We sell novelty toys through party shops, museum shops and amusement arcades, and have them made under contract. We want a toy claw grabber styled as a robot arm. A child from five years up holds it in one hand, pulls a trigger and picks up light things from a table or the floor. Coloured gears turn and lights play inside a clear shaft at each pull; that show sells the toy.

It is an impulse buy at the cheap end, so cost matters in every piece. It must take a child's full grip, drops onto hard floors and use indoors and out in dry weather. It has to pass EN 71-1, EN IEC 62115 and ASTM F963. Parents change the cells, which only a tool may reach. Our customers put their own label on the front.

The maker is a general toy factory with moulding, decorating, welding, packing and hand assembly. Its regular suppliers cover metal stampings, castings, springs, turned parts, electronics, motors, textiles and print.

| Need | Target or limit |
|---|---|
| Volume | 100,000 a year |
| Reach, rear of handle to claw tips | at least 400 mm, open or closed |
| Object | up to 75 mm wide, 50 g |
| Trigger travel to close | at most 12 mm |
| Pull to close the empty claw | at most 15 N |
| Pull without damage | 100 N |
| Shaft length on view | at least 140 mm |
| Turn of every gear per pull | at least 70° |
| Size in any position | 530 × 135 × 40 mm |
| Mass with cells | at most 200 g |
| Lit time per set of cells | 4 h |
| Drop | 910 mm |
| Flat label area | at least 60 × 28 mm |

## Design

**What one short pull has to do**

One finger stroke of at most 12 mm must close the claw, turn every gear by 70° and start the lights. The payload is small: 50 g weighs 0.5 N. With pad friction taken as 0.5 and the pads parallel, each of two pads must press with 0.5 N. The child's 100 N grip is the real load case. It runs through every piece between finger and claw.

**Two jaws, one pivot**

A claw with one moving jaw has fewer pieces. With pads that begin 58.5 mm from the pivot, a 75 mm object then needs 80° of swing, since 2 × 58.5 × sin 40° = 75. On an 11.2 mm crank that takes about 14 mm of trigger travel, which is too much. Two jaws need 40° each. I give them 47.5°, which leaves 86 mm between the pads at their nearest point.

A slider pulls two 22 mm links. Each link acts on a peg 11.2 mm from the pivot, on the far side from its jaw, so one pull closes both. The stroke comes to 10.0 mm. Near closing, 1 N on the slider gives 5.3 N mm at each jaw. The payload needs 0.5 N × 64 mm = 32 N mm, or 6 N of pull above the spring.

At 100 N each link carries at most 58 N. The peg is 4.6 mm thick with a 1.8 mm core, and sees 58 × 1.6 / 9.3 = 10 MPa, which ABS takes easily. The hubs are half lapped on a 4 mm steel pin, so upper and lower jaw are the same two hollow mouldings turned over. The jaws are ABS, with bonded TPE pads whose feet are trapped between the jaw halves.

**A trigger that must not jam**

Children pull with whichever finger they like. A finger in the top hollow pulls 20 mm above the middle of the guides. If the trigger slid only on its 17.7 mm necks, it would jam at a friction of about 17.7 / (2 × 20) = 0.44, and ABS on ABS can come near that. So each neck carries a 32 mm shoe inside the handle bar. About 30 mm of it bears, which raises the limit to 0.75. The trigger body stays 0.5 mm clear of the window, so only the shoes take the tilt.

**Rods that are only pulled**

A cord would be cheaper than a rod, but it has to be knotted and set to length by hand. Bent wire has its length built in. Two 1.8 mm spring wire rods hook into an acetal rack between them. The long one runs in the 3.4 mm strip under the gears.

At 100 N the wire carries 39 MPa in tension, but its hook may see 100 × 4.95 / 0.573 = 865 MPa in bending. Soft wire would open there; hard-drawn spring wire holds. A hard pull also tends to lift the hooks out of their holes. The trigger's cover and rails in the rear shells stand just behind the wires to stop that.

The return spring sits in the head and pushes the slider forward, so both rods are only ever pulled. It has 0.55 mm wire, 6.4 mm outside diameter and 10 coils, which gives 0.47 N/mm. Fitted at 21.3 mm from 30 mm free, it pushes with 4 N open and 9 N closed.

**Gears stepped up to turn further**

A motor could drive the gears, but it would share the cells with the lamps. A rack on the trigger linkage costs no current.

A plain gear train passes on the rack's own rim speed. A 29-tooth gear of module 0.85 would turn only 10.0 / 12.3 rad = 46°. A step gear with 12 and 22 teeth multiplies this by 22/12. Without play, the large gears then turn 85°, the 23-tooth ones 107° and the 19-tooth ones 130°.

Eight gears in three sizes fill the view. Rack and idler are acetal and the step gear is PA6, so unlike plastics rub in the drive; the eight show gears are all tinted ABS. The gripping load passes from hook to hook beside the rack's teeth, and the gears see only friction.

**A clear tube that is also the gearbox**

The shaft is two polycarbonate halves, 203 mm long, 34 mm high and 16 mm thick, with 1.6 mm walls. Clear polystyrene is cheaper but too brittle for the drop. The front half has posts for all gears but the idler, which runs on a steel axle, and sleeves in the rear half hold the post tips. Four pins line the halves up and solvent cement closes them.

Each end sits in a socket with 0.1 mm of clearance a side and crush ribs that take up the play. Three screw bosses pass through the tube and pin it to handle and head.

**Side thrust in the head**

The rod pulls 14.1 mm below the links' line. At 100 N that turns the slider with 1,410 N mm. The slider's tail runs in a fork in the shaft and its pin between rails in the head, 19.3 mm apart when closed, so each takes 73 N. Fork and lower front rail have buttresses for this. The slider is acetal. In its 5 mm pin the links' pull alone makes 50 × (1.75 + 4.85) / 11.6 = 28 MPa.

**Light from small cells**

Three LR44 cells give 4.5 V. A flasher board drives three 3 mm lamps at 7 mA each. All lit together they would draw 26 mA with the board, and 110 mAh would last 4.2 h on paper, which leaves little for the cells' loss at this drain. So the flasher is to light one lamp at a time; the model doesn't set this yet. That draws 26 − 2 × 7 = 12 mA and gives 110 / 12 = 9.2 h on paper, for a dimmer show. Three AAA cells would last far longer, but add about 29 g and bring the toy to the edge of its mass limit.

The rack lifts a leaf switch that wakes the board. One lamp shines back from the head and two shine from the handle's collar, so none stands among the show gears. No wire crosses a moving joint. The cells lie behind a door in the rear of the neck, with a captive screw. That leaves the front free for a 70 × 32 mm label.

**Processes at 100,000 a year**

Moulds pay for themselves at this number, so all the plastic pieces that we make, but for the label and the circuit board, are injection moulded. Handle, head, trigger and jaws are ABS with 1.6 mm walls, draft and thinner ribs. Handle, head and jaws split at the middle plane and the trigger near its back, so bosses and guides come straight off the core. The gears run in three-plate moulds, which can feed them away from the teeth.

The rods are bent wire, the cell contacts are stamped and the label is die-cut. Steel pins, screws, clip, connectors, switch, lamps and cells are bought.

**All but the label goes in from the rear**

The front shells lie face down and hold the tube's front half. Idler axle and pivot pin go in first, then rack, gears, upper jaw, slider, links and lower jaw. The rods drop into funnelled holes, the trigger with its own. Board and switch follow, and the spring goes in last of the drive. The rear tube half, with its lamps, is cemented on. The rear shells close with eleven identical screws, then come cells, door and label. Only the cells are meant to be changed; the cemented tube is not for repair.

**Against the brief**

- Volume: not shown; machine and assembly hours for 100,000 a year have to be worked out.
- Reach of 400 mm: met, 452 mm open and 473 mm closed, to the middle of the pads.
- Object: width met, 86 mm between the pads; holding 50 g missed on paper for a smooth 75 mm ball gripped by the middle of the pads, and to be tested for all else, such a ball pushed right in too. If the middle of the pads grips such a ball, each pad leans by atan(37.5 / 64) = 30°, and a friction of 0.5 holds only up to 27°, so the ball may slip out forwards. Pushed in against the hubs, which have a radius of 15.2 mm, its centre lies 15.2 + 37.5 = 52.7 mm from the pivot. The pads' rear edges then touch it (58.5² + 52.7² − 37.5²) / (2 × 52.7) = 45.5 mm ahead of the pivot, 7.2 mm behind its centre. That is a lean of asin(7.2 / 37.5) = 11°, which friction holds. If children still lose the ball in the test, the pads must become wedges, thicker toward the tips, so that they lean less on it. The angle has to be worked out with friction left for the ball's weight, and thin things will then be held by the front edges alone.
- Trigger travel within 12 mm: met, 10.0 mm.
- Pull to close within 15 N: missed on paper. The spring takes 9 N, and about 12 N is expected with friction at the middle of the guides, but at a friction of 0.44 a finger in the top hollow needs at least 9 / (1 − 0.44 / 0.75) = 22 N. The shoes need a slicker plastic, or the spring must be softer.
- 100 N pull: not shown; the slider's pin needs a full sum, then a test.
- Shaft on view, 140 mm: met, 159 mm.
- Gear turn of 70°: missed on paper at the last green gear. Tooth play of 7 × 0.35 + 0.77 = 3.2 mm takes 15° of its 85°, and play on the posts takes more. The gears must mesh closer and fit their posts more closely.
- Size within 530 × 135 × 40 mm: met, 479 mm long closed, 118 mm high open and 36 mm thick over the pivot domes.
- Mass: estimated at 165 g; to be weighed.
- Lit time: to be tested; 9.2 h on paper with one lamp lit at a time. The 4 h take 4 × 12 = 48 mAh of the rated 110 mAh, but button cells rated at under 1 mA lose much of their charge at 12 mA. If they fall short, the lamps must draw less.
- Drop and toy standards: to be tested.
- Cells behind a tool: met as drawn, by the door's screw.
- One-handed use from five years, and dry weather outdoors: to be tested with children, and with grit in the slots.
- Label area of 60 × 28 mm: met, 70 × 32 mm.
- Cost: not costed; to be priced before release.

Some weak spots stay open. There is no overload spring, so a full grip loads the whole linkage; the trigger's stops come 2 mm after the pads meet. If one jaw catches and takes everything, its link carries up to 116 N and the slider's pin sees up to 116 × 4.85 / 11.6 = 49 MPa, about three quarters of acetal's yield. That leaves out the rails' thrust and the pin's sharp root, which needs a radius. The idler's contact ratio is about 1.4, and perhaps 1.1 with all play taken up, so the gears may feel rough, which closer fits on post and axle would ease. Grit in the handle slots would bring the trigger nearer to jamming.

Open points, not yet settled in the model that follows, which has no wedge pads yet; all these points hold up its release:

- Pad shape, until the claw keeps hold of a smooth 75 mm ball of 50 g.
- Lit time, until one set of cells has lasted 4 h with one lamp lit at a time.
- Pull to close, gear play and the slider's pin, until mended as above.

design.py (build123d, millimetres) builds the pieces and their assembly, and ends with product, the parts list, where each made piece names the folder of its shop programs. Its other words: bodies: what moves as one, the first standing still; joins: how the copies of a body hold; joints: a tree, each at 0 in the pose drawn; flexible: thin and springy; stops: copies that meet at the end of a range; loops: pins that close a linkage; couples: gears, screws, belts and cables; followers: pushed along until they touch; springs: their two ends; cables: drawn only; order: each copy with the way it comes from, and how far; show: about six seconds of the product at work; stands: false if it is held, hung or bolted down; flexes: a piece that bends as the hinge; yearly: how many are made in a year; spec: the ratings, loads, sizes and flows of such a product; tools: tool points with their payload. Part 1 of 2:

FILE: design.py
"""Light-up robot arm gear grabber: a toy claw worked by a trigger, with a lit gear train in its clear shaft.

Pieces are drawn lying flat: x runs from the palm to the claw, y is up from the shaft's centre line,
and z (a "level") is the height above the seam between the shells, toward the front.
"""

from functools import cache
from math import acos, atan2, copysign, cos, degrees, hypot, pi, radians, sin, sqrt, tan

from build123d import *


# Mouldings
WALL = 1.6
RIB = 1.2
DRAFT = 1.0
RIB_DRAFT = 0.6
NOTCH_DRAFT = 3.0
ROOT_R = 0.4  # where a rib or boss meets its floor
LEAD_IN = 0.3
RUNNING_FIT = 0.2  # on the diameter of a plain bearing
PLAY = 0.25  # at each side of a sliding part
CENTRE_HEIGHT = 59.5  # of the shaft, with the lower jaw on the floor

# Shell screws: thread-forming 2.6 x 8, all driven from the rear
SCREW_D, SCREW_PITCH, SCREW_LENGTH, SCREW_HEAD_D, SCREW_HEAD_HEIGHT = 2.6, 1.17, 8.0, 4.9, 2.15
PILOT_D, CLEARANCE_D, COUNTERBORE_D = 2.15, 3.0, 5.3
BOSS_D, WELL_D = 5.2, 7.5
SPIGOT_DEPTH, SPIGOT_SEAT_D = 1.0, 5.5
SCREW_SEAT = SPIGOT_DEPTH + 1.5
TIE_LEVEL, TIE_LENGTH = 4.0, 6.3

# Handle
HANDLE_LENGTH, HANDLE_HALF, HANDLE_EDGE_R = 192.5, 11.0, 2.1
GRIP_TOP, GRIP_BOTTOM, NECK_HALF = 28.0, -44.3, 21.4
HANDLE_OUTLINE = [  # corners: x, y, radius
    (8.2, GRIP_BOTTOM, 2.6), (77.6, GRIP_BOTTOM, 5), (91.3, -NECK_HALF, 3), (HANDLE_LENGTH, -NECK_HALF, 2.4),
    (HANDLE_LENGTH, NECK_HALF, 2.4), (83.2, NECK_HALF, 2), (79.4, GRIP_TOP, 4), (6.8, GRIP_TOP, 4), (3.9, 25.5, 1),
    (1.1, 25.0, 2.4), (-2.0, 6.1, 44), (7.5, -10.2, 2.4), (9.4, -10.9, 1), (16.4, -26.5, 25), (17.3, -35.6, 4), (8.2, -39.6, 2.6)]
WINDOW_REAR, WINDOW_FRONT, WINDOW_TOP, WINDOW_BOTTOM = 27.7, 80.2, 19.5, -35.2
WINDOW_OUTLINE = [
    (WINDOW_REAR, WINDOW_BOTTOM, 4), (74.3, WINDOW_BOTTOM, 4), (WINDOW_FRONT, -24.8, 3), (WINDOW_FRONT, 1.0, 3),
    (71.2, WINDOW_TOP, 4), (WINDOW_REAR, WINDOW_TOP, 4)]
COLLAR_BANDS, COLLAR_BAND_WIDTH, COLLAR_BAND_HEIGHT = (167.8, 182.5), 3.8, 0.9
COLLAR_STUD_X, COLLAR_STUD_PITCH, COLLAR_STUD_D, STUD_HEIGHT = 175.2, (5.8, 5.0), 2.9, 0.8
GROOVE_TOP, GROOVE_PITCH, GROOVE_WIDTH, GROOVE_DEPTH, GROOVE_END = 24.1, 2.36, 1.2, 0.4, 24.8
GROOVE_STARTS = [  # they follow the curve of the palm
    5.2, 4.6, 4.3, 4.2, 4.3, 4.4, 4.7, 5.1, 5.6, 6.3, 7.1, 8.1, 9.2, 10.4, 11.8, 13.2, 14.3, 15.4, 16.5, 17.5, 18.5, 19.4, 20.0, 20.4]
VENTS = {4: (6.8, 21.5), 6: (6.9, 21.7), 8: (7.5, 20.8), 10: (10.1, 18.2)}  # groove number: from, to
LABEL_AT, LABEL_SIZE, LABEL_R, LABEL_T = (127.8, -1.4), (70.0, 32.0), 3.5, 0.15
HANDLE_SCREWS = [  # x, y, direction of the rib that ties the boss to a wall
    (18.0, 20.6, 90), (23.1, -37.3, -90), (83.5, 14.0, 75), (88.0, -6.5, 180), (159.5, 14.0, 90), (159.5, -3.0, 0), (186.5, 11.1, 90)]
SLOT_RISE = 3.0  # the trigger's slots run on round the window's rear corners

# Trigger
TRIGGER_REAR, TRIGGER_HALF, TRIGGER_EDGE_R, TRIGGER_HORN = 42.7, 5.8, 1.3, 60.8
TRIGGER_GAP = 0.5  # to the window's walls, so that only the shoes bear
TRIGGER_TOP, TRIGGER_BOTTOM = WINDOW_TOP - TRIGGER_GAP, WINDOW_BOTTOM + TRIGGER_GAP
TRIGGER_SCALLOPS = [(53.9, -30.4, 6), (53.9, -23.0, 5), (58.8, -15.4, 4), (53.2, -6.3, 7), (58.2, 1.8, 3), (52.4, 8.2, 5), (53.0, 15.8, 5)]
HORN_HEIGHT, HORN_R = 3.0, 1.6
SHOE_X, SHOE_HALF = (39.0, 71.0), 1.6  # the shoes run inside the bars, on their outer walls
OVERTRAVEL, FORETRAVEL = 2.0, 1.0  # room at each end for the play and scatter of rods and linkage
TRIGGER_SEAM, TRIGGER_PLUG = WALL - TRIGGER_HALF, 0.8

# Rods of spring wire: both lie just behind the seam, and their hooks point to the front
ROD_D, ROD_LEVEL, HOOK_R, HOOK_TIP = 1.8, -1.8, 3.6, 4.5
ROD_CHAMFER = 0.3
HOOK_HOLE_D, HOOK_BOSS_D, HOOK_BOSS_LEVEL, HOOK_GUIDE = 1.9, 4.8, -3.0, 4.0
TRIGGER_ROD_Y, TRIGGER_ROD_X = -15.2, (50.0, 149.0)
PULL_ROD_Y, PULL_ROD_X = -14.1, (160.0, 388.0)

# Return spring: it pushes the slider forward, so that the rods are only ever pulled
SPRING_WIRE, SPRING_D, SPRING_COILS, SPRING_FREE = 0.55, 6.4, 10, 30.0
SPRING_SEAT, SPRING_Y, SPRING_LEVEL, SPRING_CHEEK = 362.4, -9.4, 2.9, 1.5

# Rack
RACK_REAR, RACK_SHOULDER, RACK_LEVELS = 143.0, 164.5, (2.0, 5.0)
RACK_TOP, RACK_BOTTOM, RACK_ARM_BOTTOM, RACK_TEETH = -9.6, -19.5, -13.2, 6
RAMP_LENGTH, RAMP_RISE, LUG_LENGTH = 5.0, 3.0, 13.0
RACK_PROPS, PROP_PLAY = (169.0, 178.0), 0.15  # ribs that hold the teeth in mesh

# Shaft
SHAFT_X, SHAFT_HALF_HEIGHT, SHAFT_HALF, SHAFT_EDGE_R = (166.0, 369.0), 17.0, 8.0, 3.4
SOCKET_PLAY = 0.1
HANDLE_BEARINGS, HEAD_BEARINGS = (167.8, 191.6), (352.4, 366.4)  # where each socket grips the shaft
CRUSH, CRUSH_WIDTH, CRUSH_FROM = 0.05, 1.0, (9.0, 1.0)  # ribs in the sockets' corners: bite a side, width, and the y and level where they begin
SHAFT_PINS = [(233.4, 12.6), (250.0, -7.5), (302.8, 12.6), (319.5, -7.5)]
PIN_D, PIN_HOLE_D, PIN_LENGTH, PIN_SHOULDER_D, PIN_BOSS_D = 1.8, 2.0, 3.0, 3.0, 4.3
POST_D, POST_SHOULDER_D, SLEEVE_D, POST_ENTRY = 2.5, 3.6, 4.9, 2.0
FINS, FIN_R, FIN_T = 3, 4.4, 1.0  # gussets round each gear post

# Gears: module 0.85, 20 degree involute
MODULE, PRESSURE_ANGLE, BACKLASH, MESH_PLAY = 0.85, 20.0, 0.1, 0.2
LARGE, MEDIUM, SMALL = 29, 23, 19
GEAR_WIDTH, WEB, GEAR_RIM, GEAR_HUB_D, GEAR_BORE, END_PLAY = 3.0, 1.8, 1.1, 4.8, 2.7, 0.2
OPENINGS = 6
OPENING_CIRCLE_R = {LARGE: 6.7, MEDIUM: 5.4, SMALL: 4.4}
DIMPLE_D, DIMPLE_FLOOR, STAR_R, SMALL_HOLE_D = 4.8, 1.2, (1.9, 1.15), 2.3
FIRST_GEAR_AT = (211.3, 1.8)
TRAIN = [  # teeth, direction from the gear before, angle of its openings
    (LARGE, None, 0), (MEDIUM, -7, 12), (SMALL, 22, 7), (MEDIUM, -4.7, 19),
    (SMALL, -21.2, -3), (MEDIUM, 4, -17), (SMALL, 22, -13), (LARGE, -11.5, -8)]
PINION, PINION_SHIFT, STEP_WHEEL = 12, 0.3, 22  # the pinions mesh without MESH_PLAY, at a contact ratio of 1.4
IDLER_DIRECTION, STEP_DIRECTION = 198.5, 172.0
AXLE_D, AXLE_LENGTH, AXLE_BOSS_D = 2.0, 12.0, 4.4  # ISO 2338
STEP_PINION_TOP = 5.2

# Head
HEAD_STATIONS = [(351.5, 21.4, 10.6), (361.5, 21.4, 10.6), (380.0, 25.2, 14.8), (401.0, 25.2, 14.8)]  # x, half height, half thickness
HEAD_REAR, (HEAD_FRONT, HEAD_HALF_HEIGHT, HEAD_HALF) = HEAD_STATIONS[0][0], HEAD_STATIONS[-1]
HEAD_FACE_HALF, HEAD_BEVEL_SLOPE, HEAD_EDGE_R, HEAD_MOUTH_R = 16.8, 1.25, 2.4, 0.8
HEAD_STUD_X, HEAD_STUD_PITCH, HEAD_STUD_D = 389.8, 7.4, 3.2
HEAD_BANDS, HEAD_BAND_HEIGHT = [(2.8, 4.8), (5.9, 9.3)], 0.9  # from, to, at each side of the studs
EAR_TIP, EAR_TIP_HALF, EAR_ROOT_HALF = 419.2, 4.4, 16.8
PIVOT_X, PIVOT_D, PIVOT_LENGTH = 409.0, 4.0, 28.0  # ISO 2338
PIVOT_BOSS_D, RING_D, RING_HEIGHT, DOME_D, DOME_HEIGHT = 7.6, 10.2, 0.9, 6.6, 2.3
HEAD_PILOT_DEPTH = 10.8
HEAD_SCREWS = [(357.3, 7.6, None), (357.3, -7.6, None), (394.2, 18.0, None), (394.2, -18.0, None)]

# Jaws, drawn closed about the pivot
PAYLOAD_KG = 0.05
JAW_SWING, JAW_HALF, JAW_EDGE_R = 47.5, 8.0, 1.2
HUB_R, HUB_HALF, HUB_GAP, HUB_FLOOR = 15.2, 10.0, 0.15, 2.0
HUB_GROOVE_R, HUB_GROOVE_DEPTH = (11.9, 13.2), 0.7
BORE_CENTRE, BORE_R = 38.5, 20.4
JAW_BACK_LENGTH, JAW_KNUCKLE, JAW_TIP, HEEL_GAP = 43.2, (57.0, 25.8), 69.0, 1.1
JAW_PINS, JAW_BOSS_D = [(24.5, 25.0), (53.0, 20.9)], 3.9
PAD_X, PAD_LENGTH, PAD_HALF, PAD_T, PAD_RIDGES, PAD_RIDGE_HEIGHT, PAD_EDGE_R = 64.0, 11.0, 7.0, 2.0, 5, 0.3, 1.0
PAD_ROOT_X, PAD_STEM, PAD_FOOT = 62.9, (2.0, 3.2), (3.8, 5.6)  # width, half length

# Linkage
CRANK_R, LINK_LENGTH, LINK_T, EYE_WALL = 11.2, 22.0, 2.8, 1.5
PEG_D, PEG_CORE_D, PEG_BASE_D = 4.6, 1.8, 6.4
KEEPER_ANGLE, KEEPER_R = 125, 8.6  # the rib in each hub that keeps the other jaw's link on its peg
LINK_WAY = (120, 250)  # the sector in which the hub's rim is lowered
LINK_TOP = HUB_GAP + LINK_T + END_PLAY
SLIDER_LEVELS, SLIDER_FACE, SLIDER_HALF, SLIDER_TAIL, SLIDER_NOSE = (3.3, 6.1), 7.3, 4.5, 361.5, 3.0
SLIDER_PIN_D, SLIDER_CORE_D, SLIDER_PIN_ENDS = 5.0, 2.4, (-5.0, 10.5)
BUTTRESS = 6.0  # length of the ribs that take the side thrust of the off-centre rod

# Cells (IEC LR44), their pocket and door
CELL_D, CELL_HEIGHT, CELLS = 11.6, 5.4, 3
POCKET_X, POCKET_Y, POCKET_WIDTH, POCKET_FLOOR, TUB_WALL = 98.0, 8.5, 12.2, 2.7, 1.4
CONTACT_T, CONTACT_SIZE, CONTACT_TAIL, CONTACT_SLOT = 0.2, (11.8, 13.8), (5.8, 3.2), 1.1
CONTACT_GROOVE, TAIL_ROOT, TAIL_ANGLE = 0.4, 1.4, 45.0  # the tail is bent over the pocket's wall once the contact is in
MARK_DEPTH, MARK_SIZE, MARK_STROKE, MARK_CELL = 0.3, 3.4, 1.0, (3.0, 5.0, 0.9, 2.6)  # polarity: signs, and each cell's can and cap
TONGUE_ROOT, TONGUE_WIDTH, TONGUE_ARM, TONGUE_TIP, TONGUE_GAP = 1.4, 4.0, 7.4, 0.8, 0.5
TONGUE_ANGLES, TONGUE_BEND_R, CONTACT_PRELOAD, TAIL_HOLE_D = (15.0, 40.0), 0.8, 0.3, 1.5
TONGUE_FREE = 7.0  # degrees more than it sits: 1.2 mm of spring a side, for cells from 5.0 to 5.4 high
DOOR_X, DOOR_WIDTH, DOOR_SLIDE, DOOR_PLAY, DOOR_SCREW_X = (92.0, 130.0), 16.4, 2.2, 0.15, 124.4
DOOR_TAB, DOOR_TAB_WIDTH, DOOR_TAB_T, DOOR_DIP = 2.0, 6.0, 1.3, 2.3
DOOR_SCREW_LENGTH, WAIST_D, WAIST_LENGTH, DOOR_THREAD = 14.0, 1.9, 8.5, 5.0  # captive: a clip rides on its waist, under the door
CLIP_D, CLIP_T, DOOR_HOLE_D = 4.5, 0.5, 2.8  # DIN 6799 1.9

# Board, switch and lamps
BOARD_AT, BOARD_SIZE, BOARD_CORNER_R, BOARD_T, BOARD_LEVEL = (142.7, 7.5), (27.0, 21.0), 1.5, 1.0, 4.5  # its parts face the rear
BOARD_HOLES, SMALL_POST_D, SMALL_HOLE = [(-6.0, -7.3), (3.0, 7.3)], 2.0, 2.2
BOARD_RESTS = [(-11.0, 0.5), (10.5, -7.5)]
SOCKETS = {"Cell": ((-10.9, -6.0), 2), "Switch": ((-10.9, 6.0), 3), "Lamp": ((10.9, 0.0), 6)}  # place on the board, ways
WAY_PITCH, SOCKET_END, SOCKET_WIDTH, SOCKET_HEIGHT, SOCKET_WALL, PLUG_DEPTH, PLUG_HEAD = 1.25, 1.5, 3.2, 4.2, 0.5, 2.5, 1.5  # Molex PicoBlade
SWITCH_AT, SWITCH_BASE, SWITCH_HOLES = (120.0, -10.1), (11.0, 7.0, 5.0), [(-8.3, 4.0), (-2.7, 4.0)]
SWITCH_SILL = 1.0  # height of the base under the blade
BLADE_T, BLADE_WIDTH, BLADE_NOSE, FIXED_LEAF, LEAF_GAP, SWITCH_TAG = 0.3, 3.0, (21.6, -2.1), 18.0, 1.2, 4.0
LAMP_D, LAMP_FLANGE_D, LAMP_LEADS, LAMP_LEAD_PITCH, LAMP_LEVEL = 3.0, 3.8, 4.0, 2.5, -4.4
LAMPS = [(358.0, 0.0, -1), (190.4, -9.6, 1), (186.0, 3.4, 1)]  # x, y, way: they shine into the shaft from the head and from the collar
WIRE_D, WIRE_LEVEL, WIRE_LANE = 0.6, -5.3, -13.3  # the far lamp's pair runs along the shaft's lower rear corner
WIRE_CLIPS, COMB_AT = (182.0, 215.0, 250.0, 285.0, 319.5, 350.0), (169.0, 4.5)


def polar(radius, angle, centre=(0, 0)):
    return centre[0] + radius * cos(radians(angle)), centre[1] + radius * sin(radians(angle))


def pitch_radius(teeth):
    """Radius at which a gear rolls on its mate; the pinions are shifted outward."""
    return MODULE * (teeth / 2 + (PINION_SHIFT if teeth == PINION else 0))


def meshed(gear, teeth, direction, opening=0):
    """The next gear of a train as (centre, teeth, angle of its first tooth)."""
    centre, mate, angle = gear
    phase = direction + 180 - (180 - (direction - angle) * mate) / teeth
    choices = [(phase + 360 * k / teeth) % 360 for k in range(teeth)]
    phase = min(choices, key=lambda a: abs((a - opening + 180 / OPENINGS) % (360 / OPENINGS) - 180 / OPENINGS))
    play = 0 if PINION in (mate, teeth) else MESH_PLAY
    return polar(pitch_radius(mate) + pitch_radius(teeth) + play, direction, centre), teeth, phase


def slider_x(swing):
    """Where the slider's pin stands when the jaws have closed by this angle."""
    return PIVOT_X - CRANK_R * sin(radians(swing)) - sqrt(LINK_LENGTH**2 - (CRANK_R * cos(radians(swing))) ** 2)


def on_board(at):
    """Where a point of the board, which lies face to the rear, is in the handle."""
    return BOARD_AT[0] + at[0], BOARD_AT[1] - at[1]


GEARS = [(FIRST_GEAR_AT, TRAIN[0][0], TRAIN[0][2])]
for stage in TRAIN[1:]:
    GEARS.append(meshed(GEARS[-1], *stage))
IDLER = meshed(GEARS[0], PINION, IDLER_DIRECTION)
STEP_GEAR = meshed(IDLER, STEP_WHEEL, STEP_DIRECTION)
RACK_LINE = STEP_GEAR[0][1] - pitch_radius(PINION)
RACK_FIRST_TOOTH = STEP_GEAR[0][0] + MODULE * PINION / 2 * radians((STEP_GEAR[2] - 270) % (360 / PINION)) - 1.5 * pi * MODULE
SLIDER_X = slider_x(0)
STROKE = SLIDER_X - slider_x(JAW_SWING)
TRIGGER_STOP = SHOE_X[0] - STROKE - OVERTRAVEL
KEEPER_REACH = HOOK_R + STROKE + OVERTRAVEL  # a hook's rail lies behind the straight rod over the whole travel
SLIDER_ARM = PULL_ROD_X[1] - HOOK_GUIDE - 0.3
SPRING_FITTED = SLIDER_ARM - SPRING_SEAT
SPRING_KEEPER = SPRING_D / 2 + PLAY - SPRING_LEVEL  # tip of the rear shells' ribs behind the spring
THROUGH_SCREWS = [s for s in HANDLE_SCREWS + HEAD_SCREWS if SHAFT_X[0] < s[0] < SHAFT_X[1]]
LINK_ANGLE = degrees(atan2(CRANK_R, PIVOT_X - SLIDER_X))
DOOR_WELL = DOOR_DIP - WALL + DOOR_SCREW_LENGTH - DOOR_THREAD
DOOR_PILOT_DEPTH = DOOR_THREAD + 0.8
LINK_EYES = [((0, 0), SLIDER_PIN_D + RUNNING_FIT), ((LINK_LENGTH, 0), PEG_D + RUNNING_FIT)]
HANDLE_FLOOR, SHAFT_FLOOR, HEAD_FLOOR = HANDLE_HALF - WALL, SHAFT_HALF - WALL, HEAD_HALF - WALL
EAR_LEVEL = HUB_HALF + PLAY
HUB_SLOT_HALF = EAR_ROOT_HALF + 0.4
CELL_LEVEL = POCKET_FLOOR - CELL_D / 2 - 0.1
CONTACT_REACH = CONTACT_T + TONGUE_ARM * sin(radians(TONGUE_ANGLES[0])) + (2 * TONGUE_BEND_R + CONTACT_T) * (1 - cos(radians(TONGUE_ANGLES[0])))
POCKET_LENGTH = CELLS * CELL_HEIGHT + 2 * (CONTACT_REACH - CONTACT_PRELOAD)
TAIL_HOLE_X = CONTACT_SIZE[0] + CONTACT_TAIL[0] - 1.6
BOARD_FACE = BOARD_LEVEL - BOARD_T
PLUG_TOP = BOARD_FACE - SOCKET_HEIGHT - PLUG_HEAD
BOARD_POSTS = [on_board(at) for at in BOARD_HOLES]
SWITCH_POSTS = [(SWITCH_AT[0] + x, SWITCH_AT[1] + y) for x, y in SWITCH_HOLES]
ON_BASE = (Align.CENTER, Align.CENTER, Align.MIN)


# Sketches and features that the mouldings share


def outline(corners):
    """A face through corners (x, y) or (x, y, radius), listed anticlockwise."""
    with BuildSketch() as sketch:
        Polygon(*[c[:2] for c in corners], align=None)
        for x, y, radius in (c for c in corners if len(c) > 2 and c[2]):
            fillet(sketch.vertices().sort_by_distance((x, y, 0))[0], radius)
    return sketch.face()


def rectangle(x0, x1, y0, y1, radius=0):
    return outline([(x0, y0, radius), (x1, y0, radius), (x1, y1, radius), (x0, y1, radius)])


def strip(x0, x1, y, width, radius=0):
    return rectangle(x0, x1, y - width / 2, y + width / 2, radius)


def slot(start, end, width):
    with BuildSketch() as sketch:
        with Locations(((start[0] + end[0]) / 2, (start[1] + end[1]) / 2)):
            run, rise = end[0] - start[0], end[1] - start[1]
            SlotCenterToCenter(hypot(run, rise), width, rotation=degrees(atan2(rise, run)))
    return sketch.face()


def inset(face, amount):
    with BuildSketch() as sketch:
        add(face)
        offset(amount=-amount, kind=Kind.INTERSECTION)
    return sketch.face()


def prism(face, start, end, angle=DRAFT, edge=0):
    """The face at level start, drawn to level end with draft (outward if negative), its far edge rounded."""
    way = (0, 0, 1 if end > start else -1)
    with BuildPart() as solid:
        extrude(face.moved(Pos(Z=start)), amount=abs(end - start), dir=way)
        if angle:
            draft(solid.faces().filter_by(Axis.Z, reverse=True), Plane((0, 0, start), z_dir=way), angle)
        if edge:
            fillet(solid.faces().filter_by(Axis.Z).sort_by(Axis((0, 0, 0), way))[-1].edges(), edge)
    return solid.part


def rib(face, tip, floor):
    """A rib with the face's size at its tip, which thickens toward its floor and blends into it by a foot sunk in the wall."""
    root = floor + ROOT_R / 10
    with BuildPart() as solid:
        add(prism(face, tip, root, -RIB_DRAFT))
        blend = solid.edges().group_by(Axis.Z)[-1]
        add(prism(inset(face, -2 * ROOT_R), root, root + ROOT_R, 0))
        fillet([e for e in solid.edges() if any((e @ 0.5 - b @ 0.5).length < 1e-4 for b in blend)], ROOT_R)
    return solid.part


def round_feature(at, d, start, end, angle=0.0):
    """A post, boss or hole of diameter d at level start, with draft toward level end (outward if negative)."""
    with BuildPart() as solid:
        with Locations(Plane((at[0], at[1], start), z_dir=(0, 0, 1 if end > start else -1))):
            height = abs(end - start)
            if angle:
                Cone(d / 2, d / 2 - height * tan(radians(angle)), height, align=ON_BASE)
            else:
                Cylinder(d / 2, height, align=ON_BASE)
    return solid.part


def boss(at, d, tip, floor):
    with BuildSketch() as plan:
        with Locations(at[:2]):
            Circle(d / 2)
    return rib(plan.face(), tip, floor)


def socket(at, d, mouth, floor):
    """A blind hole of diameter d, with a lead-in at its mouth."""
    with BuildPart() as hole:
        add(round_feature(at, d, mouth, floor, RIB_DRAFT))
        add(round_feature(at, d + 2 * LEAD_IN, mouth, mouth + copysign(1.5 * LEAD_IN, floor - mouth), 45))
    return hole.part


def bore(at, d, low, high):
    """A bearing hole right through, with a lead-in at each end."""
    with BuildPart() as hole:
        add(round_feature(at, d, low, high))
        for mouth, inward in ((low, 1.5 * LEAD_IN), (high, -1.5 * LEAD_IN)):
            add(round_feature(at, d + 2 * LEAD_IN, mouth, mouth + inward, 45))
    return hole.part


def flare(face, mouth, way=1):
    """The lead-in of a slot or fork with this plan, whose mouth is at this level and whose depth lies this way."""
    return prism(face, mouth + way * 1.5 * LEAD_IN, mouth - way * 0.05, -35)


def peg(at, d, root, tip, angle=RIB_DRAFT):
    """A pin with a lead-in at its tip."""
    with BuildPart() as solid:
        add(round_feature(at, d, root, tip, angle))
        chamfer(solid.faces().filter_by(Axis.Z).sort_by_distance((at[0], at[1], tip))[0].edges(), LEAD_IN)
    return solid.part


def dome(at, d, level, height):
    radius = (d * d / 4 + height * height) / (2 * height)
    with BuildPart() as solid:
        with Locations((at[0], at[1], level + height - radius)):
            Sphere(radius)
        split(bisect_by=Plane.XY.offset(level - 0.1))
    return solid.part


def screw_bosses(screws, floor, front):
    """Bosses in a front shell, wells in a rear one."""
    return [boss(s, BOSS_D if front else WELL_D, 0, floor) for s in screws]


def screw_ties(screws, floor):
    """The ribs that tie them to a wall."""
    return [rib(slot(s, polar(TIE_LENGTH if s not in THROUGH_SCREWS else NECK_HALF - WALL - s[1], s[2], s), RIB), TIE_LEVEL, floor) for s in screws if s[2] is not None]


def screw_spigots(screws):
    """The tips of the front bosses, which enter the rear wells and line the shells up."""
    return [peg(s, BOSS_D, 0, -SPIGOT_DEPTH, NOTCH_DRAFT) for s in screws]


def screw_holes(screws, half, front, depth):
    if front:
        return [socket(s, PILOT_D, -SPIGOT_DEPTH, depth) for s in screws]
    return [hole for s in screws for hole in (
        round_feature(s, SPIGOT_SEAT_D, 0, SPIGOT_DEPTH, 5), round_feature(s, CLEARANCE_D, 0, SCREW_SEAT),
        round_feature(s, COUNTERBORE_D, SCREW_SEAT, half + 2, -RIB_DRAFT))]


def hook_boss(at, way, floor, reach=HOOK_GUIDE):
    """The boss that takes a rod's hook; way is 1 if the rod leaves toward the claw, else -1."""
    return prism(slot(at, (at[0] + way * (reach - HOOK_BOSS_D / 2), at[1]), HOOK_BOSS_D), HOOK_BOSS_LEVEL, floor + ROOT_R, -RIB_DRAFT)


def hook_seat(at, way, length, end):
    """The funnelled hole for a hook, and the channel with a saddle in which the rod leaves."""
    saddle = HOOK_R - ROD_D / 2
    with BuildPart() as seat:
        with BuildSketch(Plane.XZ.offset(-at[1])):
            back, floor, bend = -TRIGGER_HALF - 1, ROD_LEVEL + ROD_D / 2 + 0.05, ROD_LEVEL + HOOK_R
            with BuildLine():
                Polyline((at[0] + way * HOOK_R, floor), (at[0] + way * length, floor), (at[0] + way * length, back),
                         (at[0] - way * (ROD_D / 2 + 0.1), back), (at[0] - way * (ROD_D / 2 + 0.1), bend), (at[0] + way * (ROD_D / 2 + 0.05), bend))
                RadiusArc((at[0] + way * (ROD_D / 2 + 0.05), bend), (at[0] + way * HOOK_R, floor), -way * (saddle - 0.05))
            make_face()
        extrude(amount=ROD_D / 2 + 0.15, both=True)
        draft(seat.faces().filter_by(Axis.Y), Plane.XY.offset(bend), -RIB_DRAFT)
        add(round_feature(at, HOOK_HOLE_D, bend - 0.1, end))
        add(flare(strip(*sorted((at[0] - way * (ROD_D / 2 + 0.05), at[0] + way * HOOK_R)), at[1], ROD_D + 0.35), HOOK_BOSS_LEVEL))
    return seat.part


# Shaft


def shaft_body(grow=0.0, past=0.0):
    """One half of the shaft's outside, grown all round, and run on past both ends."""
    with BuildPart() as solid:
        add(prism(strip(SHAFT_X[0] - past, SHAFT_X[1] + past, 0, 2 * (SHAFT_HALF_HEIGHT + grow)), 0, SHAFT_HALF + grow))
        fillet(solid.edges().filter_by(Axis.X).group_by(Axis.Z)[-1], SHAFT_EDGE_R + grow)
    return solid.part


def shaft_socket(bearings):
    """The room for the shaft in a shell, less the crush ribs that its screws press on the shaft's corners."""
    y, level = CRUSH_FROM
    with BuildPart() as ribs:
        for x in bearings:
            for side in (1, -1):
                add(prism(rectangle(x - CRUSH_WIDTH / 2, x + CRUSH_WIDTH / 2, *sorted((side * y, side * NECK_HALF))), level, SHAFT_HALF + 1, -RIB_DRAFT))
        add(shaft_body(-CRUSH), mode=Mode.SUBTRACT)
    with BuildPart() as room:
        add(shaft_body(SOCKET_PLAY))
        add(ribs.part, mode=Mode.SUBTRACT)
    return room.part


def socket_ribs(cradle, end, way, half_height, floor):
    """The cradle of a socket, and the shoulder on which the shaft's end stops; way points from that end away from the shaft."""
    return [rib(strip(cradle - RIB / 2, cradle + RIB / 2, 0, 2 * half_height), 0, floor),
            rib(strip(*sorted((end - way * 0.3, end + way * RIB)), 0, 2 * half_height), SHAFT_FLOOR, floor)]


def shaft_holes(front):
    """Three screw bosses of handle and head pass through the shaft, and pin it in its sockets."""
    return [round_feature(at, (BOSS_D if front else WELL_D) + PLAY, SHAFT_FLOOR - 1.4, SHAFT_HALF + 1, -NOTCH_DRAFT) for at in THROUGH_SCREWS]


def wall_tie(x, y, wall, tip):
    """A cross rib in the shaft, from y toward a wall."""
    with BuildPart() as tie:
        add(rib(rectangle(x - RIB / 2, x + RIB / 2, min(y, wall), max(y, wall)), tip, SHAFT_FLOOR))
        add(shaft_body(-WALL / 3), mode=Mode.INTERSECT)
    return tie.part


def post_fins(level):
    with BuildPart() as fins:
        add([prism(slot((0, 0), polar(FIN_R + 1, 360 * k / FINS), FIN_T), level, SHAFT_FLOOR + ROOT_R, -RIB_DRAFT) for k in range(FINS)])
        with Locations((0, 0, level)):
            Cone(POST_SHOULDER_D / 2 - 0.2, FIN_R, SHAFT_FLOOR + ROOT_R - level, align=ON_BASE, mode=Mode.INTERSECT)
    return fins.part


def slider_guides():
    """A buttressed fork for the slider's tail; its lower side is one wall of the channel in which the spring is seated."""
    start, end, near, half = SPRING_SEAT - WALL, SHAFT_X[1] - 1, SLIDER_HALF + PLAY, SPRING_D / 2 + PLAY
    with BuildPart() as guides:
        add(rib(outline([(start, near), (end, near), (end, near + BUTTRESS), (end - RIB, near + BUTTRESS), (end - RIB, near + RIB),
                         (start + RIB, near + RIB), (start + RIB, near + BUTTRESS), (start, near + BUTTRESS)]), SLIDER_LEVELS[0] - 1, SHAFT_FLOOR))
        add(rib(outline([(start, SPRING_Y - half - RIB), (end, SPRING_Y - half - RIB), (end, SPRING_Y - half), (SPRING_SEAT, SPRING_Y - half),
                         (SPRING_SEAT, SPRING_Y + half), (end, SPRING_Y + half), (end, -near), (start, -near)]), 0, SHAFT_FLOOR))
        add([flare(strip(start - 1, end + 1, 0, 2 * near), level) & prism(rectangle(start - 2, end + 2, *span), -1, SHAFT_FLOOR, 0)
             for level, span in ((SLIDER_LEVELS[0] - 1, (0, 2 * near)), (0, (-2 * near, 0)))], mode=Mode.SUBTRACT)
        add(flare(strip(SPRING_SEAT, end + 1, SPRING_Y, 2 * half), 0), mode=Mode.SUBTRACT)
    return guides.part


def wire_notch(x, y, wires):
    """A notch across a rib, which grips this many wires side by side."""
    return prism(strip(x - RIB, x + RIB, y, wires * WIRE_D), WIRE_D / 2 - WIRE_LEVEL, -0.5, -RIB_DRAFT)


def shaft_shell(front):
    gear_face, lower_wall = GEAR_WIDTH / 2 + END_PLAY, WALL / 2 - SHAFT_HALF_HEIGHT
    axles = [(gear[0], gear_face) for gear in GEARS] + [(STEP_GEAR[0], STEP_PINION_TOP + END_PLAY if front else gear_face)]
    with BuildPart() as shell:
        add(shaft_body())
        add(shaft_body(-WALL, 2), mode=Mode.SUBTRACT)
        # Four pins line the halves up; each boss is tied to the nearer wall
        for x, y in SHAFT_PINS:
            wall = -lower_wall if y > 0 else lower_wall if front else WIRE_LANE  # the pull rod and the wires pass under the rear ones
            add([boss((x, y), PIN_BOSS_D if front else PIN_SHOULDER_D, 0, SHAFT_FLOOR), wall_tie(x, y, wall, 0)])
        # The idler's steel axle
        add(boss(IDLER[0], AXLE_BOSS_D, gear_face, SHAFT_FLOOR))
        add(socket(IDLER[0], AXLE_D + 0.12, gear_face, SHAFT_FLOOR), mode=Mode.SUBTRACT)
        if front:
            add([socket(at, PIN_HOLE_D, 0, SHAFT_FLOOR) for at in SHAFT_PINS], mode=Mode.SUBTRACT)
            # Gear posts
            add([boss(at, POST_SHOULDER_D, level, SHAFT_FLOOR) for at, level in axles])
            add([peg(at, POST_D, level, -gear_face - POST_ENTRY) for at, level in axles])
            fins = post_fins(gear_face + LEAD_IN)
            with Locations(*[gear[0] for gear in GEARS]):
                add(fins)
            # Guides for the rack, the slider and the spring
            add(rib(strip(SHAFT_X[0] + 1, HANDLE_LENGTH - 6, RACK_TOP - 1, RIB), RACK_LEVELS[1] + PLAY, SHAFT_FLOOR))
            add([wall_tie(x, RACK_ARM_BOTTOM - PROP_PLAY, lower_wall, RACK_LEVELS[0]) for x in RACK_PROPS])
            add(flare(strip(SHAFT_X[0], HANDLE_LENGTH, RACK_ARM_BOTTOM - PROP_PLAY + 1, 2), RACK_LEVELS[0]), mode=Mode.SUBTRACT)
            add(slider_guides())
        else:
            add([peg(at, PIN_D, 0, -PIN_LENGTH) for at in SHAFT_PINS])
            # Sleeves take the tips of the gear posts
            add([boss(at, SLEEVE_D, level, SHAFT_FLOOR) for at, level in axles])
            add([socket(at, POST_D + 0.1, level, SHAFT_FLOOR) for at, level in axles], mode=Mode.SUBTRACT)
            # Clips hold the wires down; the pull rod runs over their tips, and a rib closes the spring's channel
            clip_tip = ROD_D / 2 + PLAY - ROD_LEVEL
            add([wall_tie(x, WIRE_LANE + WIRE_D + RIB, lower_wall, clip_tip) for x in WIRE_CLIPS])
            add(rib(strip(COMB_AT[0] - RIB / 2, COMB_AT[0] + RIB / 2, COMB_AT[1], 2 * len(LAMPS) * WIRE_D + 2 * RIB), clip_tip, SHAFT_FLOOR))
            add([wire_notch(*COMB_AT, 2 * len(LAMPS)), *[wire_notch(x, WIRE_LANE, 2) for x in WIRE_CLIPS]], mode=Mode.SUBTRACT)
            add(rib(strip(SHAFT_X[1] - 3, SHAFT_X[1] - 1, SPRING_Y, 2 * RIB), SPRING_KEEPER, SHAFT_FLOOR))
            # Cradles for the lamps
            for x, y, way in LAMPS:
                add(rib(strip(*sorted((x + way * 1.2, x + way * 3.2)), y, LAMP_D + 2 * RIB), -LAMP_LEVEL - 0.8, SHAFT_FLOOR))
                with Locations(Plane((x, y, -LAMP_LEVEL), z_dir=(way, 0, 0))):
                    Cylinder(LAMP_D / 2 + 0.03, 5, align=ON_BASE, mode=Mode.SUBTRACT)
                add(prism(strip(*sorted((x, x + way * 5)), y, LAMP_D + 0.06), -LAMP_LEVEL, 0, -5), mode=Mode.SUBTRACT)
        add(shaft_holes(front), mode=Mode.SUBTRACT)
        if not front:
            mirror(about=Plane.XY, mode=Mode.REPLACE)
    return shell.part


def make_shaft_front():
    return shaft_shell(front=True)


def make_shaft_rear():
    return shaft_shell(front=False)


# Handle


@cache
def handle_plan(wall=0.0):
    """The side view of the handle, less a wall all round."""
    outer, window = outline(HANDLE_OUTLINE), outline(WINDOW_OUTLINE)
    with BuildSketch() as plan:
        add(inset(outer, wall) if wall else outer)
        add(inset(window, -wall) if wall else window, mode=Mode.SUBTRACT)
    return plan.face()


def groove(number, start, end):
    y = GROOVE_TOP - number * GROOVE_PITCH
    return slot((start + GROOVE_WIDTH / 2, y), (end - GROOVE_WIDTH / 2, y), GROOVE_WIDTH)


@cache
def handle_skin():
    with BuildPart() as skin:
        add(prism(handle_plan(), 0, HANDLE_HALF, edge=HANDLE_EDGE_R))
        for x in COLLAR_BANDS:
            with BuildPart() as band:
                add(prism(strip(x - COLLAR_BAND_WIDTH / 2, x + COLLAR_BAND_WIDTH / 2, 0, 2 * (NECK_HALF + COLLAR_BAND_HEIGHT)), 0, HANDLE_HALF + COLLAR_BAND_HEIGHT))
                fillet(band.edges().filter_by(Axis.X).group_by(Axis.Z)[-1], HANDLE_EDGE_R + COLLAR_BAND_HEIGHT)
                fillet([e for e in band.edges() if e.center().Z > 1 and abs(e.center().X - x) > 1], COLLAR_BAND_HEIGHT - 0.2)
        stud = dome((0, 0), COLLAR_STUD_D, HANDLE_HALF, STUD_HEIGHT)
        with Locations((COLLAR_STUD_X, 0)), GridLocations(*COLLAR_STUD_PITCH, 2, 5):
            add(stud)
        add([prism(groove(k, start, GROOVE_END), HANDLE_HALF - GROOVE_DEPTH, HANDLE_HALF + 1, 0) for k, start in enumerate(GROOVE_STARTS)], mode=Mode.SUBTRACT)
    return skin.part


def door_recess(grow=0.0):
    return strip(DOOR_X[0] - grow, DOOR_X[1] + DOOR_SLIDE + grow, POCKET_Y, DOOR_WIDTH + 2 * grow, 1.5 + grow)


def door_wells(grow, mouth):
    """The two steps in which the door's boss and the screw's clip slide."""
    ends = (DOOR_SCREW_X, POCKET_Y), (DOOR_SCREW_X + DOOR_SLIDE, POCKET_Y)
    return [prism(slot(*ends, d + 2 * (PLAY + grow)), HANDLE_FLOOR - depth - grow, mouth, -RIB_DRAFT)
            for d, depth in ((WELL_D, DOOR_DIP), (CLIP_D, DOOR_WELL))]


def cell_tub(grow):
    """The steps of the battery compartment with a wall of this thickness, as levels of the shell before it is turned over."""
    return [
        prism(door_recess(grow), HANDLE_FLOOR - grow, HANDLE_HALF - 0.1, 0),
        prism(strip(POCKET_X - grow, POCKET_X + POCKET_LENGTH + grow, POCKET_Y, POCKET_WIDTH + 2 * grow + 1, 0.5), -POCKET_FLOOR - grow, HANDLE_FLOOR, -RIB_DRAFT),
        *door_wells(grow, HANDLE_FLOOR),
        round_feature((DOOR_SCREW_X, POCKET_Y), PILOT_D + 2.2 * grow, HANDLE_FLOOR - DOOR_WELL - DOOR_PILOT_DEPTH - grow, HANDLE_FLOOR, -RIB_DRAFT)]


def polarity_marks():
    """Plus, minus and the outlines of the cells as they go in, sunk in the pocket's floor."""
    middle, signs, (can, can_width, cap, cap_width) = POCKET_X + POCKET_LENGTH / 2, POCKET_Y + POCKET_WIDTH / 4, MARK_CELL
    with BuildSketch() as marks:
        with Locations((middle - CELL_HEIGHT, signs), (middle + CELL_HEIGHT, signs)):
            Rectangle(MARK_SIZE, MARK_STROKE)
        with Locations((middle - CELL_HEIGHT, signs)):
            Rectangle(MARK_STROKE, MARK_SIZE)
        with Locations((middle + (can - cap) / 2, POCKET_Y - POCKET_WIDTH / 5)), GridLocations(CELL_HEIGHT, 0, CELLS, 1):
            Rectangle(can, can_width, align=(Align.MAX, Align.CENTER))
            Rectangle(cap, cap_width, align=(Align.MIN, Align.CENTER))
    return [prism(face, -POCKET_FLOOR - MARK_DEPTH, 0.1 - POCKET_FLOOR, 0) for face in marks.faces()]


def cell_pocket():
    """All that is hollow in the battery compartment: door recess, cell pocket, contact slots and screw hole."""
    with BuildPart() as pocket:
        add(prism(door_recess(), HANDLE_FLOOR, HANDLE_HALF + 1, 0))
        add(prism(strip(POCKET_X, POCKET_X + POCKET_LENGTH, POCKET_Y, POCKET_WIDTH), -POCKET_FLOOR, HANDLE_HALF, -RIB_DRAFT))
        for wall, way in ((POCKET_X, 1), (POCKET_X + POCKET_LENGTH, -1)):
            add(prism(strip(*sorted((wall, wall + way * CONTACT_GROOVE)), POCKET_Y, CONTACT_SIZE[1] + 0.1), -POCKET_FLOOR, HANDLE_HALF, -RIB_DRAFT))
            add(prism(strip(*sorted((wall, wall + way * CONTACT_SLOT)), POCKET_Y, CONTACT_TAIL[1] + 0.3), -POCKET_FLOOR, -POCKET_FLOOR - TUB_WALL - 1, 0))
        add(polarity_marks())
        add(door_wells(0, HANDLE_HALF))
        add(socket((DOOR_SCREW_X, POCKET_Y), PILOT_D, HANDLE_FLOOR - DOOR_WELL, HANDLE_FLOOR - DOOR_WELL - DOOR_PILOT_DEPTH))
        add(prism(strip(DOOR_X[0] - DOOR_TAB - 1, DOOR_X[0] + DOOR_TAB + DOOR_SLIDE, POCKET_Y, DOOR_TAB_WIDTH + 2 * PLAY), HANDLE_FLOOR, HANDLE_FLOOR - 2, 0))
    return pocket.part


def handle_notches(front):
    """Slots for the necks of the trigger's shoes and, in the rear shell, the rod's way through the window's wall."""
    spans = (WINDOW_TOP - SLOT_RISE, WINDOW_TOP + WALL + 0.5), (WINDOW_BOTTOM - WALL - 0.5, WINDOW_BOTTOM + SLOT_RISE)
    notches = [prism(rectangle(TRIGGER_STOP - 0.1, TRIGGER_HORN + FORETRAVEL, *span), 0, SHOE_HALF + PLAY, NOTCH_DRAFT) for span in spans]
    rod_way = prism(strip(WINDOW_FRONT - 0.5, WINDOW_FRONT + WALL + 0.5, TRIGGER_ROD_Y, ROD_D + 2 * PLAY + 0.2), 0, ROD_D / 2 + PLAY - ROD_LEVEL, NOTCH_DRAFT)
    return notches if front else notches + [rod_way]


def handle_shell(front):
    floor, stop, shoulder = HANDLE_FLOOR, TRIGGER_STOP, SHAFT_X[0] - RIB / 2
    sleeves = [(at, SOCKET_PLAY - BOARD_FACE) for at in BOARD_POSTS] + [(at, SWITCH_BASE[2] / 2 + SOCKET_PLAY) for at in SWITCH_POSTS]
    with BuildPart() as room:  # the inside, less all that stands in it
        add(prism(handle_plan(WALL), 0, floor, edge=HANDLE_EDGE_R - WALL))
        ribs = [
            rib(rectangle(stop - WALL, stop, WINDOW_TOP - SLOT_RISE - 1, GRIP_TOP - 1), 0, floor),  # rear stops of the trigger
            rib(rectangle(stop - WALL, stop, GRIP_BOTTOM + 1, WINDOW_BOTTOM + SLOT_RISE + 1), 0, floor),
            *socket_ribs(HANDLE_BEARINGS[0], SHAFT_X[0], -1, NECK_HALF, floor),
            rib(strip(shoulder - BUTTRESS, shoulder, COMB_AT[1], RIB), SHAFT_FLOOR, floor)]
        if front:
            ribs += [rib(strip(RACK_REAR - STROKE, shoulder, TRIGGER_ROD_Y, RIB), RACK_LEVELS[1] + PLAY, floor),
                     rib(strip(RACK_REAR + 6, shoulder, RACK_TOP + PLAY + RIB / 2, RIB), RACK_LEVELS[0], floor)]
            ribs += [boss(on_board(at), PIN_SHOULDER_D, BOARD_LEVEL, floor) for at in BOARD_HOLES + BOARD_RESTS]
            # The switch lies on two pedestals, between cheeks that keep it from turning on its posts
            (x, y), (length, height, width), gap = SWITCH_AT, SWITCH_BASE, SOCKET_PLAY + RIB / 2
            cheeks = [y - SWITCH_SILL - gap, y - SWITCH_SILL + height + gap]
            ribs += [rib(strip(x - length - 0.3, x, at, RIB), 1, floor) for at in cheeks]
            ribs += [rib(slot(at, (at[0], cheeks[1] - RIB * 0.6), 2 * RIB), width / 2, floor) for at in SWITCH_POSTS]
        else:
            # One rail keeps both rods' hooks in the rack
            ribs += [rib(strip(TRIGGER_ROD_X[1] - KEEPER_REACH, shoulder, (TRIGGER_ROD_Y + PULL_ROD_Y) / 2, RIB), PLAY - HOOK_BOSS_LEVEL, floor)]
            ribs += [boss(at, PIN_BOSS_D, level, floor) for at, level in sleeves]
        add(ribs + screw_ties(HANDLE_SCREWS, floor), mode=Mode.SUBTRACT)
        if front:
            add(flare(rectangle(RACK_REAR, shoulder + 1, RACK_TOP - 1, RACK_TOP + PLAY), RACK_LEVELS[0]))
        add(shaft_socket(HANDLE_BEARINGS))
        add(screw_bosses(HANDLE_SCREWS, floor, front), mode=Mode.SUBTRACT)
    with BuildPart() as shell:
        add(handle_skin())
        add(room.part, mode=Mode.SUBTRACT)
        if front:
            add(screw_spigots(HANDLE_SCREWS))
        add(screw_holes(HANDLE_SCREWS, HANDLE_HALF, front, floor), mode=Mode.SUBTRACT)
        add(handle_notches(front), mode=Mode.SUBTRACT)
        if front:
            add([prism(groove(k, *ends), floor - 1, HANDLE_HALF + 1, 0) for k, ends in VENTS.items()], mode=Mode.SUBTRACT)
            add([peg(at, SMALL_POST_D, BOARD_LEVEL, BOARD_FACE - POST_ENTRY) for at in BOARD_POSTS])
            add([peg(at, SMALL_POST_D, SWITCH_BASE[2] / 2, -SWITCH_BASE[2] / 2 - POST_ENTRY) for at in SWITCH_POSTS])
        else:
            add([socket(at, SMALL_HOLE, level, floor) for at, level in sleeves], mode=Mode.SUBTRACT)
            add(cell_tub(TUB_WALL))
            add(cell_pocket(), mode=Mode.SUBTRACT)
            mirror(about=Plane.XY, mode=Mode.REPLACE)
    return shell.part


def make_handle_front():
    return handle_shell(front=True)


def make_handle_rear():
    return handle_shell(front=False)


def make_battery_door():
    """Its origin is on the screw, in the inner face; the outside is toward +z."""
    rear, front = DOOR_X[0] + DOOR_PLAY - DOOR_SCREW_X, DOOR_X[1] - DOOR_PLAY - DOOR_SCREW_X
    with BuildPart() as door:
        add(prism(strip(rear, front, 0, DOOR_WIDTH - 2 * DOOR_PLAY, 1.4), 0, WALL, edge=0.3))
        add(round_feature((0, 0), WELL_D, 0, -DOOR_DIP, DRAFT))
        add(round_feature((0, 0), COUNTERBORE_D, WALL - DOOR_DIP, WALL + 1, -DRAFT), mode=Mode.SUBTRACT)
        add(round_feature((0, 0), DOOR_HOLE_D, 0, -DOOR_DIP), mode=Mode.SUBTRACT)
        with BuildSketch(Plane.XZ):
            Polygon((rear + DOOR_TAB - 0.4, 0), (rear, 0), (rear, -0.1), (rear - DOOR_TAB + 0.6, -0.1), (rear - DOOR_TAB, -0.4),
                    (rear - DOOR_TAB, -DOOR_TAB_T - 0.1), (rear + DOOR_TAB - 0.4, -DOOR_TAB_T - 0.1), align=None)
        extrude(amount=DOOR_TAB_WIDTH / 2, both=True)
    return door.part


def make_label():
    with BuildPart() as label:
        with BuildSketch():
            RectangleRounded(*LABEL_SIZE, LABEL_R)
        extrude(amount=LABEL_T)
    return label.part


# Trigger, rods, spring and rack


@cache
def trigger_plan():
    return outline([
        (TRIGGER_REAR, TRIGGER_BOTTOM, 2), (TRIGGER_HORN, TRIGGER_BOTTOM), (TRIGGER_HORN, TRIGGER_BOTTOM + HORN_HEIGHT, HORN_R),
        *TRIGGER_SCALLOPS, (TRIGGER_HORN, TRIGGER_TOP - HORN_HEIGHT, HORN_R), (TRIGGER_HORN, TRIGGER_TOP), (TRIGGER_REAR, TRIGGER_TOP, 2)])

def trigger_core(wall):
    """The pocket that cores the trigger out from the back."""
    (low_x, low_y, _), (high_x, high_y, _), horn = TRIGGER_SCALLOPS[0], TRIGGER_SCALLOPS[-1], TRIGGER_HORN - 2.2
    return inset(outline([(TRIGGER_REAR, TRIGGER_BOTTOM, 2.2), (horn, TRIGGER_BOTTOM, 2.2), (low_x, low_y + 2.4, 3), *TRIGGER_SCALLOPS[1:-1],
                          (high_x - 0.2, high_y - 2.6, 3), (horn, TRIGGER_TOP, 2.2), (TRIGGER_REAR, TRIGGER_TOP, 2.2)]), wall)


def shoe_plan(end, window, bar):
    """A neck that rises from this end of the trigger through the slot in the window's wall, and a long runner under the bar's outer wall."""
    way = copysign(1, bar - window)
    root, inner, outer = end - way, window + way * (WALL + TRIGGER_GAP), bar - way * (WALL + PLAY)
    rear, front = TRIGGER_REAR + 0.2, TRIGGER_HORN - 0.2
    corners = [(rear, root, 0), (front, root, 0), (front, inner, ROOT_R), (SHOE_X[1], inner, 1), (SHOE_X[1], outer, 1),
               (SHOE_X[0], outer, 1), (SHOE_X[0], inner, 1), (rear, inner, ROOT_R)]
    return outline(corners[::int(way)])


def make_trigger():
    floor, hook = TRIGGER_HALF - WALL, (TRIGGER_ROD_X[0], TRIGGER_ROD_Y)
    with BuildPart() as room:
        add(prism(trigger_core(WALL), TRIGGER_SEAM, floor, RIB_DRAFT))
        add([hook_boss(hook, 1, floor), rib(strip(TRIGGER_REAR, TRIGGER_HORN, TRIGGER_ROD_Y, RIB), 0, floor)], mode=Mode.SUBTRACT)
        add([rib(strip(TRIGGER_REAR, TRIGGER_HORN, y, RIB), HOOK_BOSS_LEVEL, floor) for y in (TRIGGER_SCALLOPS[4][1], TRIGGER_SCALLOPS[1][1] - 2)], mode=Mode.SUBTRACT)
    with BuildPart() as trigger:
        add(prism(trigger_plan(), 0, TRIGGER_HALF, edge=TRIGGER_EDGE_R))
        add(prism(trigger_plan(), 0, TRIGGER_SEAM))
        for shoe in ((TRIGGER_TOP, WINDOW_TOP, GRIP_TOP), (TRIGGER_BOTTOM, WINDOW_BOTTOM, GRIP_BOTTOM)):
            add([prism(shoe_plan(*shoe), 0, level, edge=LEAD_IN) for level in (SHOE_HALF, -SHOE_HALF)])
        add(room.part, mode=Mode.SUBTRACT)
        add(hook_seat(hook, 1, 10, HOOK_TIP + 0.2), mode=Mode.SUBTRACT)
    return trigger.part


def make_trigger_cover():
    """Closes the trigger's back; its rib keeps the rod's hook in the hole."""
    with BuildPart() as cover:
        add(prism(trigger_plan(), 0, -TRIGGER_HALF, edge=TRIGGER_EDGE_R))
        split(bisect_by=Plane.XY.offset(TRIGGER_SEAM), keep=Keep.BOTTOM)
        add(prism(trigger_core(WALL + SOCKET_PLAY), TRIGGER_SEAM, TRIGGER_SEAM + TRIGGER_PLUG, NOTCH_DRAFT))
        with BuildSketch() as keeper:
            add(strip(TRIGGER_ROD_X[0], TRIGGER_HORN, TRIGGER_ROD_Y, ROD_D))
            add(inset(trigger_plan(), PLAY), mode=Mode.INTERSECT)
        add(prism(keeper.face(), TRIGGER_SEAM, ROD_LEVEL - ROD_D / 2 - END_PLAY, 0))
    return cover.part


def hooked_rod(length):
    """Steel wire along x, with both ends bent toward +z."""
    rise = HOOK_TIP - ROD_LEVEL
    with BuildPart() as rod:
        with BuildLine(Plane.XZ):
            FilletPolyline((0, rise), (0, 0), (length, 0), (length, rise), radius=HOOK_R)
        with BuildSketch(Plane.XY.offset(rise)):
            Circle(ROD_D / 2)
        sweep()
        chamfer(rod.faces().filter_by(Axis.Z).edges(), ROD_CHAMFER)
    return rod.part


def make_trigger_rod():
    return hooked_rod(TRIGGER_ROD_X[1] - TRIGGER_ROD_X[0])


def make_pull_rod():
    return hooked_rod(PULL_ROD_X[1] - PULL_ROD_X[0])


def make_return_spring():
    with BuildPart() as spring:
        with BuildSketch():
            Circle(SPRING_D / 2)
            Circle(SPRING_D / 2 - SPRING_WIRE, mode=Mode.SUBTRACT)
        extrude(amount=SPRING_FITTED)
    return spring.part


def make_rack():
    pitch, lean = pi * MODULE, tan(radians(PRESSURE_ANGLE))
    tip, root = RACK_LINE + MODULE, RACK_LINE - 1.25 * MODULE
    half_tip, half_root = (pitch / 4 - BACKLASH / 2 - (y - RACK_LINE) * lean for y in (tip, root))
    teeth = [(RACK_FIRST_TOOTH + k * pitch + dx, y) for k in reversed(range(RACK_TEETH))
             for dx, y in ((half_root, root), (half_tip, tip), (-half_tip, tip), (-half_root, root))]
    ramp = [(RACK_REAR + RAMP_LENGTH, RACK_TOP), (RACK_REAR, RACK_TOP - RAMP_RISE)]
    hooks = [((TRIGGER_ROD_X[1], TRIGGER_ROD_Y), -1, HOOK_GUIDE), ((PULL_ROD_X[0], PULL_ROD_Y), 1, HOOK_GUIDE)]
    with BuildPart() as rack:
        add(prism(outline([(RACK_REAR, RACK_BOTTOM), (RACK_SHOULDER, RACK_BOTTOM, 1), (RACK_SHOULDER, RACK_ARM_BOTTOM, 1),
                           (teeth[0][0], RACK_ARM_BOTTOM, 2), *teeth, (teeth[-1][0], RACK_TOP, 1), *ramp]), *RACK_LEVELS, 0))
        # The lug that lifts the switch
        add(prism(outline([(RACK_REAR, RACK_TOP - RAMP_RISE - 1), (RACK_REAR + RAMP_LENGTH, RACK_TOP - RAMP_RISE - 1), (RACK_REAR + RAMP_LENGTH + 1, RACK_TOP - WALL),
                           (RACK_REAR + LUG_LENGTH, RACK_TOP - WALL), (RACK_REAR + LUG_LENGTH, RACK_TOP), *ramp]), RACK_LEVELS[0], -BLADE_WIDTH / 2 - 0.5, RIB_DRAFT))
        # A web carries the grip from hook to hook
        add(prism(strip(TRIGGER_ROD_X[1], PULL_ROD_X[0], (TRIGGER_ROD_Y + PULL_ROD_Y) / 2, WALL), HOOK_BOSS_LEVEL, RACK_LEVELS[0], -RIB_DRAFT))
        for at, way, reach in hooks:
            add(hook_boss(at, way, RACK_LEVELS[0], reach))
            add(hook_seat(at, way, reach + 1, RACK_LEVELS[1]), mode=Mode.SUBTRACT)
    return rack.part


# Gears


@cache
def toothed(teeth):
    """The outline of a spur gear, with a tooth on +x."""
    shift = PINION_SHIFT if teeth == PINION else 0
    angle, pitch = radians(PRESSURE_ANGLE), MODULE * teeth / 2
    base, tip, root = pitch * cos(angle), pitch + MODULE * (1 + shift), pitch - MODULE * (1.25 - shift)

    def half(radius):
        roll = acos(min(base / radius, 1))
        return degrees((pi / 2 + 2 * shift * tan(angle)) / teeth - BACKLASH / (2 * pitch) + tan(angle) - angle - tan(roll) + roll)

    flank = (max(base, root), (max(base, root) + tip) / 2, tip)
    with BuildSketch() as sketch:
        with BuildLine():
            for middle in (360 * k / teeth for k in range(teeth)):
                for side in (-1, 1):
                    ThreePointArc(*[polar(r, middle + side * half(r)) for r in flank])
                    if root < base:
                        Line(polar(root, middle + side * half(base)), polar(base, middle + side * half(base)))
                CenterArc((0, 0), tip, middle - half(tip), 2 * half(tip))
                CenterArc((0, 0), root, middle + half(flank[0]), 360 / teeth - 2 * half(flank[0]))
        make_face()
    return sketch.face()


def rim_radius(teeth):
    return MODULE * (teeth / 2 - 1.25) - GEAR_RIM


def webbed_gear(teeth):
    """Toothed rim and hub, with a thinner web between them."""
    with BuildPart() as gear:
        extrude(toothed(teeth), amount=GEAR_WIDTH / 2, both=True)
        with BuildSketch(Plane.XY.offset(WEB / 2), Plane.XY.offset(-GEAR_WIDTH / 2)):
            Circle(rim_radius(teeth))
            Circle(GEAR_HUB_D / 2, mode=Mode.SUBTRACT)
        extrude(amount=(GEAR_WIDTH - WEB) / 2, mode=Mode.SUBTRACT)
        add(bore((0, 0), GEAR_BORE, -GEAR_WIDTH / 2, GEAR_WIDTH / 2), mode=Mode.SUBTRACT)
    return gear.part


def make_large_gear():
    with BuildPart() as gear:
        add(webbed_gear(LARGE))
        with BuildSketch(Plane.XY.offset(DIMPLE_FLOOR - WEB / 2)):
            with PolarLocations(OPENING_CIRCLE_R[LARGE], OPENINGS):
                Circle(DIMPLE_D / 2)
        extrude(amount=WEB, mode=Mode.SUBTRACT)
    return gear.part


def make_medium_gear():
    with BuildPart() as gear:
        add(webbed_gear(MEDIUM))
        with BuildSketch() as stars:
            with PolarLocations(OPENING_CIRCLE_R[MEDIUM], OPENINGS):
                Polygon(*[polar(STAR_R[k % 2], 36 * k) for k in range(10)], align=None)
            fillet(stars.vertices(), 0.3)
        extrude(amount=WEB, both=True, mode=Mode.SUBTRACT)
    return gear.part


def make_small_gear():
    with BuildPart() as gear:
        add(webbed_gear(SMALL))
        with PolarLocations(OPENING_CIRCLE_R[SMALL], OPENINGS):
            Cylinder(SMALL_HOLE_D / 2, GEAR_WIDTH, mode=Mode.SUBTRACT)
    return gear.part


def make_idler():
    with BuildPart() as gear:
        extrude(toothed(PINION), amount=GEAR_WIDTH / 2, both=True)
        add(bore((0, 0), AXLE_D + RUNNING_FIT, -GEAR_WIDTH / 2, GEAR_WIDTH / 2), mode=Mode.SUBTRACT)
    return gear.part
